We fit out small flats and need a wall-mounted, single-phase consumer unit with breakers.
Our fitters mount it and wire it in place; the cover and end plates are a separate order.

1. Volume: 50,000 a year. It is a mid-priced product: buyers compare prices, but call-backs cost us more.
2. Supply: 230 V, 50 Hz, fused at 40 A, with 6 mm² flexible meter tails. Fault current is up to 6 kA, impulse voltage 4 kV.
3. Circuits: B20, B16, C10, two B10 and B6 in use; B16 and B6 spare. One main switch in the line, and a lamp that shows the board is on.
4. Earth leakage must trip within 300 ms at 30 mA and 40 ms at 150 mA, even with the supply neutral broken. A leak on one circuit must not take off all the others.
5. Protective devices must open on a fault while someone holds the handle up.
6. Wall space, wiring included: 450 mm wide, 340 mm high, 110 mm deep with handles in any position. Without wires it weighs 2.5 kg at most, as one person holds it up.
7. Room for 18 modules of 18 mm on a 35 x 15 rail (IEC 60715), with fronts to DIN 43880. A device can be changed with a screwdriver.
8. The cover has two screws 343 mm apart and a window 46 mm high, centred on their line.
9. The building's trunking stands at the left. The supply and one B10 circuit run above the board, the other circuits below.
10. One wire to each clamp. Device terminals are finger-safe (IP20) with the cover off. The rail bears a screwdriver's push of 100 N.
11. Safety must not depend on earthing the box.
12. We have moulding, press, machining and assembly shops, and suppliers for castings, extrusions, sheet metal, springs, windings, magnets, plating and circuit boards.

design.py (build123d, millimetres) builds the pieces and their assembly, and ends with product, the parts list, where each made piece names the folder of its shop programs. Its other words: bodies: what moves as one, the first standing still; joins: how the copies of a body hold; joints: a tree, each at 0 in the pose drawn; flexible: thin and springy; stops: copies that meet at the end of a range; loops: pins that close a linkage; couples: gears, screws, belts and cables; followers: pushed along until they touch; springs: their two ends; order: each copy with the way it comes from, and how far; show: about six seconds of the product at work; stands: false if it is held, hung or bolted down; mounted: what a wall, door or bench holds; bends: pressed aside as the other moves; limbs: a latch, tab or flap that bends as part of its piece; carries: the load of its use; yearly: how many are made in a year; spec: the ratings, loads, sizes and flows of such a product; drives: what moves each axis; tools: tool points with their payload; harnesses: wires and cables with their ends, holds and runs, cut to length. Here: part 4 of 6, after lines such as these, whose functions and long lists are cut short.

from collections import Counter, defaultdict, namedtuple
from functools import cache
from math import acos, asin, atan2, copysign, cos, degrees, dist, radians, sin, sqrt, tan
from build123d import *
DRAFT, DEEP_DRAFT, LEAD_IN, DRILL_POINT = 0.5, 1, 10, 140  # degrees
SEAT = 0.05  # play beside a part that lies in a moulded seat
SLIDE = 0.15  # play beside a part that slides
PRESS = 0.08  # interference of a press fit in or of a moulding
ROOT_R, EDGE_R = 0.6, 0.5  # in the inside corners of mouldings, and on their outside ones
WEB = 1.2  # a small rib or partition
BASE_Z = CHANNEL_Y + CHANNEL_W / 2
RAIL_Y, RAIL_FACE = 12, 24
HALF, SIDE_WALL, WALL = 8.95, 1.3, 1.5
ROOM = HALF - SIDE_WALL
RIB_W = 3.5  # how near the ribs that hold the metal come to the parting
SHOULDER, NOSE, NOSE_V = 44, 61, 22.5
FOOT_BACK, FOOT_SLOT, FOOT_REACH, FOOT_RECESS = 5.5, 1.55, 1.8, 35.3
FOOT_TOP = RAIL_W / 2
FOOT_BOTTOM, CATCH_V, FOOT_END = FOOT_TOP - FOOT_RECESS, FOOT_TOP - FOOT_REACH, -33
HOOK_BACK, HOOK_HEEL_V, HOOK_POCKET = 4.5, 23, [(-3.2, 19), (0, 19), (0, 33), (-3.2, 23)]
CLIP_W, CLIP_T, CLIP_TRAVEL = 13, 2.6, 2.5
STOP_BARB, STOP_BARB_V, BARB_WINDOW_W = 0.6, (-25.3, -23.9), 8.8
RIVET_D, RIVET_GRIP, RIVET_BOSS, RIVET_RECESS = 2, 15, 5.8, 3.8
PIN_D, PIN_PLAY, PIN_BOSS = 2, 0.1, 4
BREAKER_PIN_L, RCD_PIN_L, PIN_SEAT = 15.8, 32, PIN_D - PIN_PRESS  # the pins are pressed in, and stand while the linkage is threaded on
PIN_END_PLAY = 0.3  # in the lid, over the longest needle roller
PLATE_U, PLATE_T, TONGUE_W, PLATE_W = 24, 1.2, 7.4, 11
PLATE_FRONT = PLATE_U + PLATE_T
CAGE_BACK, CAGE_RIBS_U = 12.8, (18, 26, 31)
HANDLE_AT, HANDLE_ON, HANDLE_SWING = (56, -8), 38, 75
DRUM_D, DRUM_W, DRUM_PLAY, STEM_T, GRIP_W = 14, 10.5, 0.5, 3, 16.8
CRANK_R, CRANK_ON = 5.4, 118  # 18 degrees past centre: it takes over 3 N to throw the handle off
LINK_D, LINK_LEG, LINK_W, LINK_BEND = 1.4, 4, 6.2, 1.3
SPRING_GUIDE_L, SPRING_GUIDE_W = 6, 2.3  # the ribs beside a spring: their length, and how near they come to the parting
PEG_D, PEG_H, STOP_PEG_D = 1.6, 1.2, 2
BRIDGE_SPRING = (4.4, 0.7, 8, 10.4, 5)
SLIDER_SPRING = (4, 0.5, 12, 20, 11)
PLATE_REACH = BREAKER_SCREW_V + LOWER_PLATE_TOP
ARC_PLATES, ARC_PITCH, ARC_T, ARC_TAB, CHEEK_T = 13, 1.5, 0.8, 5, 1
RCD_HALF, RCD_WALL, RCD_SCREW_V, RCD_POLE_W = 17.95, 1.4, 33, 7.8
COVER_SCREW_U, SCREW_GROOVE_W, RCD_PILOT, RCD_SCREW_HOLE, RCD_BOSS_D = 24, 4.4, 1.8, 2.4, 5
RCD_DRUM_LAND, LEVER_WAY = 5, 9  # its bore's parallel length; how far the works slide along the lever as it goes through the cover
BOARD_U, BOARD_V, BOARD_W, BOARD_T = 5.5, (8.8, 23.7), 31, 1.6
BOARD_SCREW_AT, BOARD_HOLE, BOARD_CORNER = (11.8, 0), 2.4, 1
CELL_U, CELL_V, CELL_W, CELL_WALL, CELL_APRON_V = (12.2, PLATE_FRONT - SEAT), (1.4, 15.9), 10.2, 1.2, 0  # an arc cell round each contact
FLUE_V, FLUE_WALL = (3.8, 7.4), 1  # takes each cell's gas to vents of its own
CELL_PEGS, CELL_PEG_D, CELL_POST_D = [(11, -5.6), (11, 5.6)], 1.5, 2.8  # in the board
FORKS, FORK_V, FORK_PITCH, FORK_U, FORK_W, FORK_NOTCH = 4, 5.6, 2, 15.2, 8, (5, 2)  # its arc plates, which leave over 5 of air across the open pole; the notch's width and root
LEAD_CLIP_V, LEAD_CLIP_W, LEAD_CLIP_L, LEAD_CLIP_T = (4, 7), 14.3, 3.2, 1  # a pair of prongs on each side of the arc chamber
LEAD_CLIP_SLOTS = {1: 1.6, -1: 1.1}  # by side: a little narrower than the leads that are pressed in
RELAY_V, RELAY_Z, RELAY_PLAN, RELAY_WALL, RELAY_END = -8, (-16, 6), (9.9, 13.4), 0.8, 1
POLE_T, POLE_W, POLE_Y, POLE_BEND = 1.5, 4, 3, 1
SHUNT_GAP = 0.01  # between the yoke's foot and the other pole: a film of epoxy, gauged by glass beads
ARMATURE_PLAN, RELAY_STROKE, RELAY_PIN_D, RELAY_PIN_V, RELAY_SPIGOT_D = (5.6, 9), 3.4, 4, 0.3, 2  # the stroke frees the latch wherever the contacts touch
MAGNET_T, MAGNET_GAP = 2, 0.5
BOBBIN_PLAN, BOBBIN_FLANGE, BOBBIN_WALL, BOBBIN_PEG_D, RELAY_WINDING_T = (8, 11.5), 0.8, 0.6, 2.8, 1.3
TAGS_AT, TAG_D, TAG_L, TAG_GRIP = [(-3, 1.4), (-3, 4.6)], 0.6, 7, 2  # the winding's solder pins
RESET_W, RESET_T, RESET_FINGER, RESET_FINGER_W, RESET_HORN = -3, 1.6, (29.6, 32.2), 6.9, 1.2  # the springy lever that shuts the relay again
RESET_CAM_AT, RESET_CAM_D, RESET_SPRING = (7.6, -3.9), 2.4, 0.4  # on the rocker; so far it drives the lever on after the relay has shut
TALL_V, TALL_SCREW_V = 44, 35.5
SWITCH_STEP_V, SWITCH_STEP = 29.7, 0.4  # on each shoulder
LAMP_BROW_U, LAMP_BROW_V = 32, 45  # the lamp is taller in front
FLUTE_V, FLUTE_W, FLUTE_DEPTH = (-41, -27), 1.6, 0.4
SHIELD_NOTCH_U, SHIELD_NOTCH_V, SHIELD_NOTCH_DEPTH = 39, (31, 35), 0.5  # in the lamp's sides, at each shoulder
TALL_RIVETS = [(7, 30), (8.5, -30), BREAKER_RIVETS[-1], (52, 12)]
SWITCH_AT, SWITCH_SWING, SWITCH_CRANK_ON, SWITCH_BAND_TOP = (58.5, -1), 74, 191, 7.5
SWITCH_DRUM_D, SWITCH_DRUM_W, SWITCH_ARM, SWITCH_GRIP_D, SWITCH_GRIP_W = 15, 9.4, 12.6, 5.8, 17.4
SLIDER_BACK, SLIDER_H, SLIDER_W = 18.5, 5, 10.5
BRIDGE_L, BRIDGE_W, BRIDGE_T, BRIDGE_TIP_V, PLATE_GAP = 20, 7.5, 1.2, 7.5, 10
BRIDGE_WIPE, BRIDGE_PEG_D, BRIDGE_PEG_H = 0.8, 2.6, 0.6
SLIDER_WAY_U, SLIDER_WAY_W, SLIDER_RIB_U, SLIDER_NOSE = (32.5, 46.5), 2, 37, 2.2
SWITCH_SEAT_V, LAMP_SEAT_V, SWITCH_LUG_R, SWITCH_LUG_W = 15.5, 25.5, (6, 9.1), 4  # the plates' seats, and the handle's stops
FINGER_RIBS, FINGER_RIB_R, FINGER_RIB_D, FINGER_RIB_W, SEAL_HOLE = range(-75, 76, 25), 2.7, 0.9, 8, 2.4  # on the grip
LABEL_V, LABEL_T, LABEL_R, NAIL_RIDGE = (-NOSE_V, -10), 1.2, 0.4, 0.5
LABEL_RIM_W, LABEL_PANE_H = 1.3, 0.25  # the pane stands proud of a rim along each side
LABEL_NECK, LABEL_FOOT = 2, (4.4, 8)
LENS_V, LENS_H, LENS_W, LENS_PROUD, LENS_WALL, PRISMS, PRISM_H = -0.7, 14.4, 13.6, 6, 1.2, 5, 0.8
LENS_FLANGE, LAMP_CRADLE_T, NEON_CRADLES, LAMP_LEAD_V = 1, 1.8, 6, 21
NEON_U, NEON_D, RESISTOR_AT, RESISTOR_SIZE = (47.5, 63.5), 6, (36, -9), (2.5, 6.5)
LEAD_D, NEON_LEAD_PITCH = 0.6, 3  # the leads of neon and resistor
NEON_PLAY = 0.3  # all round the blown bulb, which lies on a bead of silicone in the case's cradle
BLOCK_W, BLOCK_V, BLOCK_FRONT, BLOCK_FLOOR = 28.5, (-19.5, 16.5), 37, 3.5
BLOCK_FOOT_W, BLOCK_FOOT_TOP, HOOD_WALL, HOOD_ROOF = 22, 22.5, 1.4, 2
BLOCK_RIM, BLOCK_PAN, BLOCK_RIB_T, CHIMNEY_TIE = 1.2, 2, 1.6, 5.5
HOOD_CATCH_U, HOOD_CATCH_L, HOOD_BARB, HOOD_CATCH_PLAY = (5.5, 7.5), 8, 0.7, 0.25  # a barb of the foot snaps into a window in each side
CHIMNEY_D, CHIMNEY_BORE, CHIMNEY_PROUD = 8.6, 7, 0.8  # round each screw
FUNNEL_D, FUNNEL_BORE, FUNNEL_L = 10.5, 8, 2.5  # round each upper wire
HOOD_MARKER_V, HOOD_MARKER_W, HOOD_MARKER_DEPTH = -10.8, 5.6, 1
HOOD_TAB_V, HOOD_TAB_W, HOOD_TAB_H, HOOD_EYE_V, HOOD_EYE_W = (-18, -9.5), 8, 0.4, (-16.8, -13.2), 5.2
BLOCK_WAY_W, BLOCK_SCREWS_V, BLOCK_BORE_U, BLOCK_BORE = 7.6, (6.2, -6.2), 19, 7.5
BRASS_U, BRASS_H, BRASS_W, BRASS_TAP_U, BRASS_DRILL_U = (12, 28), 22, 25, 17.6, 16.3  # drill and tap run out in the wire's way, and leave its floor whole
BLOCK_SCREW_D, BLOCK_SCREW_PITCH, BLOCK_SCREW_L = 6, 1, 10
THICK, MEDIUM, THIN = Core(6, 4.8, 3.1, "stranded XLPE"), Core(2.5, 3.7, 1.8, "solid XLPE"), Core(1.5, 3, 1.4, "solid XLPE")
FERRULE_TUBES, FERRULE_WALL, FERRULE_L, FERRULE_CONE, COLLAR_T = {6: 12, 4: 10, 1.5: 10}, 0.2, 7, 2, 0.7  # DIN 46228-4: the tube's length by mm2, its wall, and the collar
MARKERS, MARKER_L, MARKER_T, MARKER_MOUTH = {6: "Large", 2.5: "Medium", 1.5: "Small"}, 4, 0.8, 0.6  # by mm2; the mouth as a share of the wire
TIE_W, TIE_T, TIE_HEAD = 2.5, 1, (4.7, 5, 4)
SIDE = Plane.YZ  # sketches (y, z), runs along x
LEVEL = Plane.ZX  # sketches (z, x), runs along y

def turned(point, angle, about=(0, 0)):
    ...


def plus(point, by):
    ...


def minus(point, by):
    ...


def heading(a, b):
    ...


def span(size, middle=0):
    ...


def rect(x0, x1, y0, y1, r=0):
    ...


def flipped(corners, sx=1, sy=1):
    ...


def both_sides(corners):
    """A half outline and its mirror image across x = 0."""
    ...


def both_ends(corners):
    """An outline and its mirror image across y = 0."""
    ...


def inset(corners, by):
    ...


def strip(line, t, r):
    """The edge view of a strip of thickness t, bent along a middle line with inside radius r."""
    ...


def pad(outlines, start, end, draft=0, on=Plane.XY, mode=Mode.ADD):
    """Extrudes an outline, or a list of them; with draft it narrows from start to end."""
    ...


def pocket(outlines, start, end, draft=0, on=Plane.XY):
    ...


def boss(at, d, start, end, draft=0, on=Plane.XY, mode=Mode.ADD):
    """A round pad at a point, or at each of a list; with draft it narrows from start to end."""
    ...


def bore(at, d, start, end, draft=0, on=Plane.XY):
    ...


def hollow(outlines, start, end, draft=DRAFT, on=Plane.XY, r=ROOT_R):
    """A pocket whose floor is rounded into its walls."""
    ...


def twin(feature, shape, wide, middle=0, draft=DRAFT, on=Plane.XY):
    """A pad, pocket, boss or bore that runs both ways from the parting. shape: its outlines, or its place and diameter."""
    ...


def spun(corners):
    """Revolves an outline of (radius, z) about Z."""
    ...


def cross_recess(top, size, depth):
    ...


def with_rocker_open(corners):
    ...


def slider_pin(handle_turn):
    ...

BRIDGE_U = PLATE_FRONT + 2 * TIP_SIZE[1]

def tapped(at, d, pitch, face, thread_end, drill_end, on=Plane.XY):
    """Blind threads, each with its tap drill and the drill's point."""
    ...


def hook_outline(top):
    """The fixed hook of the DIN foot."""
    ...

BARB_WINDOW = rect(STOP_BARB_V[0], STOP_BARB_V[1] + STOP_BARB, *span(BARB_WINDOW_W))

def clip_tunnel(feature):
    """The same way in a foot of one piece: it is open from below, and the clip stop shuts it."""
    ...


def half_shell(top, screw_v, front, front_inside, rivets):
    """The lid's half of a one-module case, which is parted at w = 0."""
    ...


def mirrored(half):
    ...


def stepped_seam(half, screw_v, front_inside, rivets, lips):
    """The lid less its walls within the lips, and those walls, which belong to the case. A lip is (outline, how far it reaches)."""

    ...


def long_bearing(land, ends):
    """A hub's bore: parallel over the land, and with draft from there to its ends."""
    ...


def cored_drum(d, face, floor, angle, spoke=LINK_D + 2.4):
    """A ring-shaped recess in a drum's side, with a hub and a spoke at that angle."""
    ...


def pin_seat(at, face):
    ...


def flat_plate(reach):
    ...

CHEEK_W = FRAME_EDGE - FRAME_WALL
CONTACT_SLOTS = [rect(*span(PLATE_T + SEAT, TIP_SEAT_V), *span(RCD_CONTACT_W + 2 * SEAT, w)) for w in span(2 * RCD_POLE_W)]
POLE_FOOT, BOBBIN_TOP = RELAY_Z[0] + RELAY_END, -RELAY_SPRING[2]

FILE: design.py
BOBBIN_FOOT = POLE_FOOT + POLE_T + POLE_BEND
POLE_WAYS = both_ends(rect(*span(POLE_W + 2 * SEAT), *span(POLE_T + 2 * SEAT, -POLE_Y)))
RELAY_OUTLINE = rect(*span(RELAY_PLAN[0]), *span(RELAY_PLAN[1]), RELAY_WALL)
ARMATURE_OUTLINE = rect(*span(ARMATURE_PLAN[0]), *span(ARMATURE_PLAN[1]), 0.8)


def round_pole(by):
    """The outline that lies so far outside the bobbin's bore."""
    return [(*corner[:2], by) for corner in inset(POLE_WAYS[0], -by)]


def pole_line(stock=0):
    """The yoke's middle line, with stock on both ends."""
    bow = POLE_FOOT + POLE_T / 2
    return [(-POLE_Y, stock), (-POLE_Y, bow), (POLE_Y - POLE_T / 2 - SHUNT_GAP + stock, bow)]


def pole_outline(stock=0):
    return rect(POLE_FOOT, stock, *span(POLE_W))


def make_relay_yoke():
    """An L, bonded to the flat pole to make a U; like the armature, both are of 48 % nickel, E31 to IEC 60404-8-6. The bond is a gap in the bow,
    which sends the magnet's flux through the armature on the two lapped ends. A pulse in the winding draws flux over the gap, and the spring wins."""
    with BuildPart() as yoke:
        pad(strip(pole_line(), POLE_T, POLE_BEND), *span(POLE_W), on=SIDE)
    return yoke.part


def make_relay_pole():
    with BuildPart() as pole:
        pad(pole_outline(), *span(POLE_T, POLE_Y), on=LEVEL)
    return pole.part


def make_relay_magnet():
    """Lies across yoke and pole, magnetised from the one to the other. At full strength it holds the armature with over 3 N; it is weakened to 2.6, against the spring's 2.1."""
    with BuildPart() as magnet:
        pad(rect(-POLE_W / 2 - MAGNET_T, -POLE_W / 2, *span(2 * POLE_Y + POLE_T)), BOBBIN_TOP, -MAGNET_GAP)
    return magnet.part


def make_relay_armature():
    with BuildPart() as armature:
        pad(ARMATURE_OUTLINE, 0, POLE_T)
        bore((0, 0), RELAY_SPIGOT_D, 0, POLE_T)
    return armature.part


def make_relay_pin():
    with BuildPart() as pin:
        boss((0, 0), RELAY_PIN_D, POLE_T, RELAY_PIN_V - RELAY_V, DRAFT)
        boss((0, 0), RELAY_SPIGOT_D + PRESS, POLE_T, SLIDE)
    return pin.part


def bobbin_holes(cut, drill):
    cut(POLE_WAYS, BOBBIN_FOOT, BOBBIN_TOP)
    drill(TAGS_AT, TAG_D - PRESS, BOBBIN_FOOT, BOBBIN_FOOT + TAG_GRIP)


def make_relay_bobbin():
    """Both flanges go over both legs and centre the yoke in the case. The upper one seats the spring, the lower one holds the solder pins."""
    flange = rect(*span(BOBBIN_PLAN[0]), *span(BOBBIN_PLAN[1]))
    with BuildPart() as bobbin:
        pad(round_pole(BOBBIN_WALL), BOBBIN_FOOT, BOBBIN_TOP)
        pad(flange, BOBBIN_FOOT, BOBBIN_FOOT + BOBBIN_FLANGE)
        pad(flange, BOBBIN_TOP, BOBBIN_TOP - BOBBIN_FLANGE)
        pad(rect(*span(BOBBIN_PLAN[0]), 0, BOBBIN_PLAN[1] / 2), BOBBIN_FOOT, BOBBIN_FOOT + TAG_GRIP + BOBBIN_FLANGE)
        boss((0, 0), BOBBIN_PEG_D, BOBBIN_TOP, BOBBIN_TOP + PEG_H, LEAD_IN)
        bobbin_holes(pocket, bore)
    return bobbin.part


def make_relay_winding():
    ends = (BOBBIN_FOOT + BOBBIN_FLANGE, BOBBIN_TOP - BOBBIN_FLANGE)
    with BuildPart() as winding:
        pad(round_pole(BOBBIN_WALL + RELAY_WINDING_T), *ends)
        pocket(round_pole(BOBBIN_WALL + 0.02), *ends)
    return winding.part


def make_relay_case():
    """Keeps dust from the pole faces. Its step holds the magnet down, and its top guides the pin and stops the armature."""
    step, top = SEAT - MAGNET_GAP, POLE_T + RELAY_STROKE
    with BuildPart() as case:
        pad(RELAY_OUTLINE, *RELAY_Z, DRAFT)
        pocket(inset(RELAY_OUTLINE, RELAY_WALL), RELAY_Z[0], step, DRAFT)
        pocket(inset(ARMATURE_OUTLINE, -SLIDE - SEAT), step, top, DRAFT)
        bore((0, 0), RELAY_PIN_D + 2 * SLIDE, top, RELAY_Z[1])
    return case.part


def make_relay_lid():
    with BuildPart() as lid:
        pad(inset(RELAY_OUTLINE, RELAY_WALL + 0.02), RELAY_Z[0], POLE_FOOT, DRAFT)
        bore(TAGS_AT, TAG_D + PIN_PLAY, RELAY_Z[0], POLE_FOOT)
    return lid.part


def make_reset_lever():
    """Turns on the handle's pin, with its finger on the relay's. As the contacts open, the rocker's cam drives its horn down and the armature back on to the poles."""
    cam = minus(with_rocker_open([RESET_CAM_AT])[0], HANDLE_AT)
    reach = dist((0, 0), cam)
    face = heading((0, 0), cam) + degrees(asin((RESET_CAM_D / 2 - RESET_SPRING) / reach))
    finger = [minus(corner, HANDLE_AT) for corner in rect(*RESET_FINGER, RELAY_PIN_V, RELAY_PIN_V + RESET_T, ROOT_R)]
    toe, _, _, crown = inset(finger, -EDGE_R)
    arm = [turned((0, PIN_BOSS / 2), face), (0, 0), turned((reach + RESET_HORN, 0, ROOT_R), face), crown, toe]
    with BuildPart() as lever:
        pad(arm, RESET_W, RESET_W - RESET_T)
        pad(inset(finger, -2 * SEAT), RESET_W, RESET_FINGER_W, DRAFT)
        boss((0, 0), PIN_BOSS + EDGE_R, RESET_W, SEAT - CHEEK_W, DRAFT)
        long_bearing((RESET_W - RCD_DRUM_LAND, RESET_W), [-CHEEK_W])
    return lever.part


BOARD_HOLES = [(BOARD_SCREW_AT, BOARD_HOLE), *((at, CELL_PEG_D + PIN_PLAY) for at in CELL_PEGS)]


def make_trip_board():
    """Stores what the sensing winding gives and passes it to the relay as one pulse."""
    with BuildPart() as board:
        pad(rect(*span(BOARD_V[1] - BOARD_V[0]), *span(BOARD_W), BOARD_CORNER), 0, BOARD_T)
        for at, d in BOARD_HOLES:
            bore(minus(at, (sum(BOARD_V) / 2, 0)), d, 0, BOARD_T)
    return board.part


FORK_PLACES = [(FORK_V + k * FORK_PITCH, w) for w in span(2 * RCD_POLE_W) for k in range(FORKS)]
FORK_L = CELL_U[1] - SEAT - FORK_U
FORK_OUTLINE = both_sides([(FORK_W / 2, 0, 0.5), (FORK_W / 2, FORK_L, 0.5), (FORK_NOTCH[0] / 2, FORK_L, 0.5), (FORK_NOTCH[0] / 2, FORK_NOTCH[1] + 1.2, 1), (0.5, FORK_NOTCH[1], 0.5)])
CELL_ROOM = FORK_W - 2 * ARC_T
FLUE = rect(*FLUE_V, *span(CELL_ROOM - 4 * SLIDE, RCD_POLE_W), EDGE_R)


def flues(feature):
    feature(both_ends(FLUE), WALL, CELL_U[0] + CELL_WALL, DRAFT, on=SIDE)


def make_rcd_arc_chamber():
    """A closed cell for each pole, with grooves for its arc plates and a flue of its own to the back of the base. The board is screwed on behind."""
    (back, front), floor, edge, board = CELL_U, CELL_U[0] + CELL_WALL, RCD_POLE_W + CELL_W / 2, BOARD_U + BOARD_T
    with BuildPart() as cells:
        pad(rect(CELL_APRON_V, CELL_V[1], -edge, edge, ROOT_R), back, floor, on=SIDE)
        pad(both_ends(rect(*CELL_V, *span(CELL_W, RCD_POLE_W), ROOT_R)), floor, front, DRAFT, on=SIDE)
        pad(both_ends(inset(FLUE, -FLUE_WALL - SLIDE)), back, WALL, DRAFT, on=SIDE)
        pocket(both_ends(rect(0, CELL_V[1] - CELL_WALL, *span(CELL_ROOM, RCD_POLE_W), EDGE_R)), front, floor, DRAFT, on=SIDE)
        flues(pocket)
        pocket(CONTACT_SLOTS, back, front, -DRAFT, on=SIDE)
        pocket([rect(*span(ARC_T + SEAT, v), *span(FORK_W + SEAT, w)) for v, w in FORK_PLACES], FORK_U, front, -DRAFT, on=SIDE)
        pad(rect(CELL_APRON_V, FORK_V, *span(CELL_WALL)), floor, front, DRAFT, on=SIDE)  # between the primaries
        for s, slot in LEAD_CLIP_SLOTS.items():  # clips that keep the leads from under the base's walls as it closes
            pad(rect(*LEAD_CLIP_V, s * (edge - LEAD_CLIP_T), s * (LEAD_CLIP_W + slot / 2 + LEAD_CLIP_T)), back, floor, on=SIDE)
            pad([rect(*LEAD_CLIP_V, *span(LEAD_CLIP_T, w)) for w in span(slot + LEAD_CLIP_T, s * LEAD_CLIP_W)], back, back - LEAD_CLIP_L, DRAFT, on=SIDE)
        boss(CELL_PEGS, CELL_POST_D, back, board, DRAFT, on=SIDE)
        boss(CELL_PEGS, CELL_PEG_D, board, BOARD_U, 1, on=SIDE)
        boss(BOARD_SCREW_AT, RCD_BOSS_D, back, board, DRAFT, on=SIDE)
        bore(BOARD_SCREW_AT, RCD_PILOT, board, floor, DRAFT, on=SIDE)
    return cells.part


def make_rcd_arc_plate():
    """A steel fork round the moving contact's path: it draws the arc into its notch and splits it."""
    with BuildPart() as plate:
        pad(FORK_OUTLINE, 0, ARC_T)
    return plate.part


# ================================================================ Main switch and lamp

SWITCH_FRONT = [(NOSE, -NOSE_V, 0.5), (NOSE, NOSE_V, 0.5)]
LAMP_FRONT = [(NOSE - 1, -NOSE_V), (NOSE, -21), (NOSE, -19), (NOSE - 0.6, -18.5), (NOSE - 0.6, -15.2), (NOSE, -15), (NOSE, NOSE_V, 0.5)]
FLAT_FRONT_INSIDE = [(NOSE - WALL, WALL - NOSE_V), (NOSE - WALL, NOSE_V - WALL)]


def tall_shell(front):
    """Half a case of the switch or the lamp."""
    half_shell(TALL_V, TALL_SCREW_V, front, FLAT_FRONT_INSIDE, TALL_RIVETS)


def plate_seats(at, ends):
    """Slotted ribs that hold both terminal plates, and stops at their inner ends"""
    pad([rect(PLATE_U - 1, PLATE_FRONT, v + s * SEAT, v + s * WALL) for s, v in zip((1, -1), ends)], ROOM, RIB_W, DRAFT)
    pad(both_ends(rect(PLATE_U - WALL, PLATE_FRONT + WALL, *span(2 * WALL, at))), ROOM, RIB_W, DRAFT)
    pocket(both_ends(rect(PLATE_U, PLATE_FRONT + SEAT, *span(3 * WALL, at))), 0, PLATE_W / 2 + SEAT)


@cache
def switch_half():
    v, drum, seat = SWITCH_AT[1], SWITCH_DRUM_W / 2 + SLIDE, SLIDER_BACK - SLIDER_SPRING[2]
    with BuildPart() as lid:
        tall_shell(SWITCH_FRONT)
        pad(both_ends(rect(*span(2 * SWITCH_STEP, SHOULDER), NOSE_V - SWITCH_STEP, SWITCH_STEP_V)), 0, HALF, DRAFT)
        boss(SWITCH_AT, SWITCH_DRUM_D, drum, HALF, DRAFT)  # cheek beside the drum
        bore(SWITCH_AT, SWITCH_DRUM_D - 2 * SIDE_WALL, 0, ROOM, DRAFT)
        pocket(rect(SHOULDER, NOSE - WALL - 0.1, *span(SWITCH_DRUM_D + 1, v)), 0, ROOM, DRAFT)
        bore(SWITCH_AT, SWITCH_DRUM_D + DRUM_PLAY, 0, drum, DRAFT)
        pin_seat(SWITCH_AT, drum)
        pocket(rect(NOSE - WALL - 0.5, NOSE + 1, *span(LABEL_NECK + 2 * SEAT, sum(LABEL_V) / 2)), 0, LABEL_FOOT[1] / 2 + SEAT, DRAFT)  # for the label window's foot
        plate_seats(SWITCH_SEAT_V, span(PLATE_GAP, v))
        # guides for the slider and the bridge, and the spring's seat
        pad([rect(*u, *span(WEB, side)) for u in ((seat - 1, PLATE_U - EDGE_R), SLIDER_WAY_U) for side in span(SLIDER_H + 2 * SLIDE + WEB, v)], ROOM, SLIDER_WAY_W, DRAFT)
        pad([rect(PLATE_FRONT + SEAT, SLIDER_WAY_U[0], *span(WEB, end)) for end in span(BRIDGE_L + 2 * SLIDE + WEB, v)], ROOM, 0, DRAFT)
        pad(rect(seat - WALL, seat, *span(SLIDER_H + 2 * WALL, v)), ROOM, 0, DRAFT)
        pad(rect(SLIDER_BACK, SLIDER_RIB_U, *span(WEB, v)), ROOM, SLIDER_W / 2 + SLIDE, DRAFT)
        pad(rect(seat - 1, seat + SPRING_GUIDE_L, *span(WEB, v)), ROOM, SPRING_GUIDE_W, DRAFT)
    return lid.part

@cache
def switch_seam():
    return stepped_seam(switch_half(), TALL_SCREW_V, FLAT_FRONT_INSIDE, TALL_RIVETS, [(rect(SHOULDER, NOSE + 1, SWITCH_BAND_TOP, NOSE_V + 1), HALF)])


def make_switch_lid():
    half = switch_seam()[0]
    with BuildPart() as lid:
        add(half)
        bore(SWITCH_AT, PIN_D, 0, BREAKER_PIN_L / 2 + PIN_END_PLAY)
    return lid.part


def make_switch_case():
    shell, lips = mirrored(switch_half()), switch_seam()[1]
    with BuildPart() as case:
        add([shell, *lips.solids()])
    return case.part


def make_switch_handle():
    """The stem points along x."""
    crank = SWITCH_CRANK_ON - SWITCH_SWING / 2
    with BuildPart() as handle:
        twin(boss, ((0, 0), SWITCH_DRUM_D), SWITCH_DRUM_W)
        twin(pad, rect(0, SWITCH_ARM, *span(STEM_T)), SWITCH_DRUM_W)
        twin(boss, ((SWITCH_ARM, 0), SWITCH_GRIP_D), SWITCH_GRIP_W, draft=1)
        twin(boss, ([plus(turned((FINGER_RIB_R, 0), angle), (SWITCH_ARM, 0)) for angle in FINGER_RIBS], FINGER_RIB_D), FINGER_RIB_W)
        twin(bore, ((SWITCH_ARM, 0), SEAL_HOLE), SWITCH_GRIP_W, draft=-DRAFT)  # for a sealing wire
        for s in (1, -1):  # lugs that stop on the inside of the front, and corings down to a web
            stop = rect(-1, NOSE - WALL - SWITCH_AT[0], *(s * r for r in SWITCH_LUG_R))
            twin(pad, [turned(c, s * SWITCH_SWING / 2) for c in stop], SWITCH_LUG_W)
            cored_drum(SWITCH_DRUM_D, s * SWITCH_DRUM_W / 2, s * WALL / 2, crank)
        bore(turned((CRANK_R, 0), crank), LINK_D + PIN_PLAY, *span(SWITCH_DRUM_W))
        bore((0, 0), PIN_D + PIN_PLAY, *span(SWITCH_DRUM_W))
    return handle.part


def make_slider():
    """A frame round the bridge and its spring, with a peg for each spring; the origin is the link's eye."""
    back, sill, seat = (u - slider_pin(0)[0] for u in (SLIDER_BACK, BRIDGE_U - BRIDGE_WIPE, BRIDGE_U + BRIDGE_T + BRIDGE_SPRING[2]))
    with BuildPart() as slider:
        twin(pad, rect(*span(SLIDER_W), back, SLIDER_NOSE, ROOT_R), SLIDER_H, on=LEVEL)
        twin(pocket, [rect(*span(BRIDGE_W + 2 * SLIDE), sill, seat), rect(*span(BRIDGE_W), back + 2, sill - 2, 0.5)], SLIDER_H, draft=-DRAFT, on=LEVEL)
        for u in (back, seat):
            boss((0, 0), BRIDGE_PEG_D, u + SLIDE, u - PEG_H, LEAD_IN, on=SIDE)
        bore((0, 0), LINK_D + PIN_PLAY, SLIDER_W / 2, -SLIDER_W / 2 + WALL)
    return slider.part


BRIDGE_OUTLINE = rect(*span(BRIDGE_L), *span(BRIDGE_W), 0.8)


def make_bridge():
    with BuildPart() as bridge:
        pad(BRIDGE_OUTLINE, 0, BRIDGE_T)
        boss((0, 0), BRIDGE_PEG_D, BRIDGE_T, BRIDGE_T + BRIDGE_PEG_H)  # half-sheared peg for the spring
        bore((0, 0), BRIDGE_PEG_D, 0, BRIDGE_PEG_H)
    return bridge.part


def switch_plate_reach(s):
    return TALL_SCREW_V - s * SWITCH_AT[1] - PLATE_GAP / 2


def make_upper_switch_plate():
    return flat_plate(switch_plate_reach(1))


def make_lower_switch_plate():
    return flat_plate(switch_plate_reach(-1))


def make_label_window():
    high, inside = LABEL_V[1] - LABEL_V[0], -WALL - 2 * SEAT
    foot = [(LABEL_T / 2, LABEL_NECK / 2), (inside, LABEL_NECK / 2), (inside, LABEL_FOOT[0] / 2), (inside - LABEL_T, LABEL_FOOT[0] / 2)]
    with BuildPart() as window:
        twin(pad, rect(0, LABEL_T, *span(high), LABEL_R), 2 * (HALF - SLIDE))
        twin(pad, rect(0, LABEL_T + LABEL_PANE_H, *span(high), LABEL_R), 2 * (HALF - SLIDE - LABEL_RIM_W))
        twin(pad, rect(0, LABEL_T + NAIL_RIDGE, -high / 2, LABEL_T - high / 2, LABEL_R), 2 * (HALF - SLIDE - LABEL_RIM_W))
        twin(pad, foot + flipped(foot, sy=-1)[::-1], LABEL_FOOT[1])
    return window.part


@cache
def make_lamp_lid():
    brow = [(LAMP_BROW_U, TALL_V - WALL / 2), (SHOULDER, TALL_V - WALL / 2), (SHOULDER, LAMP_BROW_V, 0.5), (LAMP_BROW_U, LAMP_BROW_V, 0.5)]
    flange = NOSE - WALL - LENS_FLANGE - 3 * SEAT
    cradles = [*(rect(*span(LAMP_CRADLE_T, u), *span(NEON_D + 2 * WALL, LENS_V)) for u in (NEON_U[0], NEON_U[0] + NEON_CRADLES)),
               *(rect(*span(RESISTOR_SIZE[0] + 2 * WALL, RESISTOR_AT[0]), *span(LAMP_CRADLE_T, v)) for v in span(RESISTOR_SIZE[1], RESISTOR_AT[1])),
               *(rect(flange - WEB, flange, *span(2 * WALL, v)) for v in span(LENS_H + LENS_FLANGE, LENS_V))]  # for neon, resistor and lens
    with BuildPart() as lid:
        tall_shell(LAMP_FRONT)
        pad(both_ends(brow), 0, HALF, DRAFT)
        pocket(rect(NOSE - WALL - 1, NOSE + 1, *span(LENS_H + 4 * SEAT, LENS_V)), 0, LENS_W / 2 + SEAT, DRAFT)
        plate_seats(LAMP_SEAT_V, span(2 * (TALL_SCREW_V - PLATE_REACH)))
        pad(cradles, ROOM, 0, DRAFT)
        bore((LENS_V, 0), NEON_D + 2 * NEON_PLAY, NEON_U[0], NEON_U[0] + NEON_CRADLES + LAMP_CRADLE_T, on=SIDE)
        bore((LENS_V, 0), NEON_D - 1.6, NEON_U[0], NEON_U[0] - 1, on=SIDE)
        for d, length in (plus(RESISTOR_SIZE, (2 * SLIDE, 2 * SLIDE)), (LEAD_D + 0.2, 2 * RESISTOR_SIZE[1])):
            bore((0, RESISTOR_AT[0]), d, *span(length, RESISTOR_AT[1]), on=LEVEL)
        pocket([rect(*span(FLUTE_W, u), *FLUTE_V) for u in CAGE_RIBS_U[:2]], HALF, HALF - FLUTE_DEPTH)  # flutes in the side
        pocket(both_ends(rect(SHIELD_NOTCH_U, SHOULDER + 1, *SHIELD_NOTCH_V)), HALF, HALF - SHIELD_NOTCH_DEPTH)
    return lid.part


def make_lamp_case():
    return mirrored(make_lamp_lid())


def make_lens():
    """The case's front is z = 0."""
    plan, neck = rect(*span(LENS_H), *span(LENS_W), ROOT_R), -WALL - 2 * SEAT
    inside, pitch = LENS_PROUD - LENS_WALL, (LENS_W - 2 * LENS_WALL - ROOT_R) / PRISMS
    rows = [span(pitch - 2 * SEAT, pitch * (k - PRISMS // 2)) for k in range(PRISMS)]
    with BuildPart() as lens:
        pad(plan, neck, LENS_PROUD, DEEP_DRAFT)
        pad(rect(*span(LENS_H + 2 * LENS_FLANGE), *span(LENS_W)), neck - LENS_FLANGE, neck)
        pocket(inset(plan, LENS_WALL), neck - LENS_FLANGE, inside, DEEP_DRAFT)
        pad([rect(*x, *y) for x in rows for y in rows], inside, inside - PRISM_H, 45)
    return lens.part


# ================================================================ Line block

BLOCK_PLAN = rect(*BLOCK_V, *span(BLOCK_W), 1)
HOOK_CORING = rect(FOOT_TOP + 1.2, BLOCK_FOOT_TOP - 2.2, *span(BLOCK_FOOT_W - 3 * WALL), 0.5)
HOOD_CATCH_V, HOOD_CATCH_W = span(HOOD_CATCH_L, sum(BLOCK_V) / 2), BLOCK_W / 2 - HOOD_WALL - SEAT
HOOD_WINDOW_V = span(HOOD_CATCH_L + 2 * SLIDE, sum(BLOCK_V) / 2)
UNDER_HOOD_BARBS = both_ends(rect(*HOOD_WINDOW_V, HOOD_CATCH_W, BLOCK_W))


def make_block_foot():
    """A cored floor with a rim that locates the hood and two barbs that hold it, on a foot for the IEC 60715 rail."""
    rim, side = inset(BLOCK_PLAN, HOOD_WALL + SEAT), BLOCK_FOOT_W / 2
    catch, tip = HOOD_CATCH_U
    barb = [(0, BLOCK_FLOOR), (0, catch), (HOOD_BARB, catch), (HOOD_BARB, catch + 2 * SLIDE), (-2 * SLIDE, tip), (SLIDE - BLOCK_RIM, tip), (-BLOCK_RIM, BLOCK_FLOOR)]
    with BuildPart() as foot:
        pad([BLOCK_PLAN, rect(FOOT_END, BLOCK_FOOT_TOP, -side, side)], 0, BLOCK_FLOOR, DRAFT, on=SIDE)
        pad(rect(FOOT_END, FOOT_BOTTOM, -side, side), 0, -FOOT_BACK, DRAFT, on=SIDE)
        twin(pad, [(1, BLOCK_FOOT_TOP - 0.3), *hook_outline(BLOCK_FOOT_TOP - 0.3), (1, FOOT_TOP)], BLOCK_FOOT_W - 0.6)
        pad(rim, BLOCK_FLOOR, BLOCK_FLOOR + BLOCK_RIM, 3 * DEEP_DRAFT, on=SIDE)
        pocket(inset(rim, BLOCK_RIM), BLOCK_FLOOR + BLOCK_RIM, BLOCK_PAN, DRAFT, on=SIDE)
        pad([[(s * (HOOD_CATCH_W + w), u) for w, u in barb] for s in (1, -1)], *HOOD_CATCH_V, on=LEVEL)
        pocket(UNDER_HOOD_BARBS, catch, 0, -DRAFT, on=SIDE)
        # corings of the heel from both sides and of the hook, and ribs under the brass
        pocket(both_ends(rect(FOOT_END + WALL, BLOCK_V[0] - 2 * SEAT, BARB_WINDOW_W / 2 + WEB, side - WALL, EDGE_R)), BLOCK_FLOOR, 2 * SLIDE, DRAFT, on=SIDE)
        pocket(both_ends(rect(FOOT_END + WALL, BLOCK_V[0], CLIP_W / 2 + WALL, side - WEB, EDGE_R)), -FOOT_BACK, -WEB, DRAFT, on=SIDE)
        pocket(rect(BLOCK_V[1] + EDGE_R, BLOCK_FOOT_TOP - WALL, *span(BLOCK_FOOT_W - 2 * WALL), EDGE_R), BLOCK_FLOOR, WEB, DRAFT, on=SIDE)
        pocket(HOOK_CORING, WEB, WALL - HOOK_BACK, DEEP_DRAFT, on=SIDE)
        pad([rect(*span(BRASS_H - 2), *span(BLOCK_RIB_T, w)) for w in span(2 * BLOCK_WAY_W)], BLOCK_PAN, BRASS_U[0], DRAFT, on=SIDE)
        clip_tunnel(pocket)
        pocket(BARB_WINDOW, -FOOT_SLOT, BLOCK_FLOOR, -DRAFT, on=SIDE)
    return foot.part


def make_block_hood():
    ceiling, ways = BLOCK_FRONT - HOOD_ROOF, span(2 * BLOCK_WAY_W)
    screws, wires = [(v, w) for w in ways for v in BLOCK_SCREWS_V], [(w, BLOCK_BORE_U) for w in ways]
    with BuildPart() as hood:
        pad(BLOCK_PLAN, BLOCK_FLOOR, BLOCK_FRONT, DRAFT, on=SIDE)
        hollow(inset(BLOCK_PLAN, HOOD_WALL), BLOCK_FLOOR, ceiling, on=SIDE)
        # ribs at the brass's ends, and chimneys that stand on it, tied to the sides
        pad([rect(s * (BRASS_H / 2 - SEAT), end - s * HOOD_WALL / 2, *span(BLOCK_RIB_T)) for s, end in zip((-1, 1), BLOCK_V)], ceiling, BRASS_U[0], DRAFT, on=SIDE)
        boss(screws, CHIMNEY_D + 2 * SLIDE, ceiling, BRASS_U[1], DRAFT, on=SIDE)
        pad([rect(*span(CHIMNEY_TIE, v), w, copysign(BLOCK_W - HOOD_WALL, w) / 2) for v, w in screws], ceiling, BRASS_U[1], DRAFT, on=SIDE)
        boss(screws, CHIMNEY_D, BLOCK_FRONT, BLOCK_FRONT + CHIMNEY_PROUD, on=SIDE)
        bore(screws, CHIMNEY_BORE, BLOCK_FRONT + CHIMNEY_PROUD, BRASS_U[1], DRAFT, on=SIDE)
        boss(wires, FUNNEL_D, BLOCK_V[1] - HOOD_WALL / 2, BLOCK_V[1] + FUNNEL_L, 2 * DEEP_DRAFT, on=LEVEL)
        bore(wires, FUNNEL_BORE, BLOCK_V[0], BLOCK_V[1] + FUNNEL_L, on=LEVEL)
        pocket([rect(BLOCK_V[0], HOOD_MARKER_V, *span(HOOD_MARKER_W, w)) for w in ways], BLOCK_FRONT, BLOCK_FRONT - HOOD_MARKER_DEPTH, on=SIDE)
        pocket(rect(HOOD_CATCH_U[0] - HOOD_CATCH_PLAY, HOOD_CATCH_U[1], *HOOD_WINDOW_V), *span(BLOCK_W))
        pad(rect(*HOOD_TAB_V, *span(HOOD_TAB_W), 1), BLOCK_FRONT, BLOCK_FRONT + HOOD_TAB_H, on=SIDE)
        pocket(rect(*HOOD_EYE_V, *span(HOOD_EYE_W), ROOT_R), *span(2 * HOOD_TAB_H, BLOCK_FRONT), on=SIDE)
    return hood.part


def make_block_brass():
    with BuildPart() as brass:
        pad(rect(*BRASS_U, *span(BRASS_H)), *span(BRASS_W))
        for w in span(2 * BLOCK_WAY_W):
            bore((w, BLOCK_BORE_U), BLOCK_BORE, *span(BRASS_H), on=LEVEL)
            tapped([(v, w) for v in BLOCK_SCREWS_V], BLOCK_SCREW_D, BLOCK_SCREW_PITCH, BRASS_U[1], BRASS_TAP_U, BRASS_DRILL_U, SIDE)
    return brass.part


# ================================================================ Bought parts

def make_tapping_screw(d, length):
    head_d, head_h = 1.9 * d, 0.83 * d
    with BuildPart() as screw:
        spun([(0, -length), (d / 10, -length), (d / 2, 0.8 * d - length), (d / 2, 0), (head_d / 2, 0), (head_d / 2, head_h, 0.4 * head_h), (0, head_h)])
        cross_recess(head_h, 0.55 * head_d, 0.6 * head_h)
    return screw.part


def make_set_screw(d, length):
    with BuildPart() as screw:
        spun([(0, -length), (0.4 * d, -length), (d / 2, d / 10 - length), (d / 2, 0), (0, 0)])
        pocket([turned((d / 4 / cos(radians(30)), 0), 60 * k) for k in range(6)], 0, -d / 2)
    return screw.part


def make_nut(d, flats, high):
    with BuildPart() as nut:
        pad([turned((flats / 2 / cos(radians(30)), 0), 60 * k) for k in range(6)], 0, high)
        bore((0, 0), d, 0, high)
    return nut.part


def make_pin(d, length):
    with BuildPart() as pin:
        boss((0, 0), d, 0, length)
        chamfer(pin.edges().filter_by(GeomType.CIRCLE), d / 10)
    return pin.part


def make_rivet():
    r, head, high = RIVET_D / 2, 0.875 * RIVET_D, 0.6 * RIVET_D
    with BuildPart() as rivet:
        spun([(0, high), (head, high, high - 0.05), (head, 0), (r, 0), (r, -RIVET_GRIP), (head, -RIVET_GRIP), (head, -RIVET_GRIP - high, high - 0.05), (0, -RIVET_GRIP - high)])
    return rivet.part


def make_neon_lamp():
    with BuildPart() as bulb:
        spun([(0, 0), (NEON_D / 2, 0, 0.5), (NEON_D / 2, NEON_U[1] - NEON_U[0], 2.8), (0, NEON_U[1] - NEON_U[0])])
    return bulb.part


def make_lamp_resistor():
    d, length = RESISTOR_SIZE
    with BuildPart() as resistor:
        spun([(0, -length / 2), (d / 2, -length / 2, 0.6), (d / 2, length / 2, 0.6), (0, length / 2)])
    return resistor.part


def make_marker(core):
    """It springs open at the back to go over its wire."""
    with BuildPart() as marker:
        spun(rect(core.d / 2, core.d / 2 + MARKER_T, *span(MARKER_L), 0.25))
        pocket(rect(*span(MARKER_MOUTH * core.d), 0, core.d), *span(MARKER_L))
    return marker.part


def make_ferrule(core):
    tube, wire, tip = core.copper / 2, core.d / 2, -FERRULE_TUBES[core.mm2]
    with BuildPart() as ferrule:
        spun([(tube, tip), (tube, 0), (wire + COLLAR_T, FERRULE_CONE), (wire + COLLAR_T, FERRULE_L, 0.25),
              (wire, FERRULE_L), (wire, FERRULE_CONE), (tube - FERRULE_WALL, 0), (tube - FERRULE_WALL, tip)])
    return ferrule.part


def bundle(*cores):
    """How thick these wires are when they are tied together."""
    return round(1.2 * sqrt(sum(core.d**2 for core in cores)), 1) if cores[2:] else sum(core.d for core in cores)


CARRIER_BUNDLE = bundle(THICK, THIN)


def make_tie(wide, deep, r, behind=0):
    """Closed round a section of wide (y) by deep (z) and any bundle behind it, with its head at the upper front corner."""
    inside = rect(*span(wide), *span(deep), r)
    if behind:
        inside.insert(1, (0, -deep / 2 - behind / (1 - (behind / wide) ** 2), behind / 2))
    with BuildPart() as tie:
        pad([(y, z, bend or TIE_T) for y, z, bend in inset(inside, -TIE_T)], *span(TIE_W), on=SIDE)
        pad(rect(wide / 2 - 0.5, wide / 2 + TIE_HEAD[1], deep / 2 - r + 1.5 - TIE_HEAD[2], deep / 2 - r + 1.5, 0.8), *span(TIE_HEAD[0]), on=SIDE)
        pocket(inside, *span(TIE_HEAD[0]), on=SIDE)
    return tie.part


def make_bundle_tie(*cores):
    d = bundle(*cores)
    return make_tie(d, d, d / 2)


# ================================================================ Layout

OUT, IN, UP, DOWN, LEFT, RIGHT = (0, -1, 0), (0, 1, 0), (0, 0, 1), (0, 0, -1), (-1, 0, 0), (1, 0, 0)
ON_BASE = Location(Plane((0, 0, BASE_Z), x_dir=RIGHT, z_dir=OUT))
RAIL_Z = BASE_Z + RAIL_Y

places, bodies = defaultdict(list), {"board": ["Base-1"]}
joins, joints, limbs, stops, loops, couples, followers, springs, bends, harnesses = ([] for _ in range(10))
End, Hold = namedtuple("End", "name entry duct", defaults=[None]), namedtuple("Hold", "name entry")


def place(piece, where):
    places[piece].append(where)
    return f"{piece}-{len(places[piece])}"


def copies(piece, shape):
    return [where * shape for where in places[piece]]


def put(names, way=None, travel=25):
    step = {"put": [names] if isinstance(names, str) else list(names)}
    return {**step, "from": list(way), "travel": travel} if way else step


def built_aside(name, steps, way, travel=25):
    return [{"group": name, "steps": steps}, put("@" + name, way, travel)]


def along_u(u, v, w=0):
    return Location(Plane((u, v, w), x_dir=(0, 1, 0), z_dir=(1, 0, 0)))


def along_v(u, v, w=0):
    return Location(Plane((u, v, w), x_dir=(1, 0, 0), z_dir=(0, 1, 0)))


def flat(at, w=0, angle=0):
    return Pos(at[0], at[1], w) * Rot(0, 0, angle)


class Harness:
    """Wires that share a hold or an end. A route names a wire's ends and holds in turn, each followed by the free length and the points to the next;
    where an earlier wire has gone the same way, only the holds are named."""

    def __init__(self, name, after):
        self.pins = Counter()
        self.entry = {"name": name, "after": after, "ends": {}, "holds": {}, "runs": [], "wires": [], "cables": []}
        harnesses.append(self.entry)

    def lay(self, route, dressed=True, **how):
        stations = [(k, item) for k, item in enumerate(route) if isinstance(item, (End, Hold))]
        for _, item in stations:
            self.entry["ends" if isinstance(item, End) else "holds"][item.name] = item.entry
        for (start, here), (stop, there) in zip(stations, stations[1:]):
            if between := route[start + 1:stop]:
                duct = {"in": there.duct} if isinstance(there, End) and there.duct else {}
                self.entry["runs"].append({"via": [here.name, *between, there.name], "dressed": dressed, **duct, **how})

    def wire(self, net, kind, amps, *route, **how):
        """It takes the next free pin at each end."""
        ends = [route[0].name, route[-1].name]
        self.lay(route, **how)
        self.pins.update(ends)
        self.entry["wires"].append([net, *(f"{end}.{self.pins[end]}" for end in ends), kind, amps])

    def cable(self, kind, d, *route, dressed=True, **load):
        self.lay(route, dressed)
        self.entry["cables"].append({"kind": kind, "d": d, "from": route[0].name, "to": route[-1].name, **load})
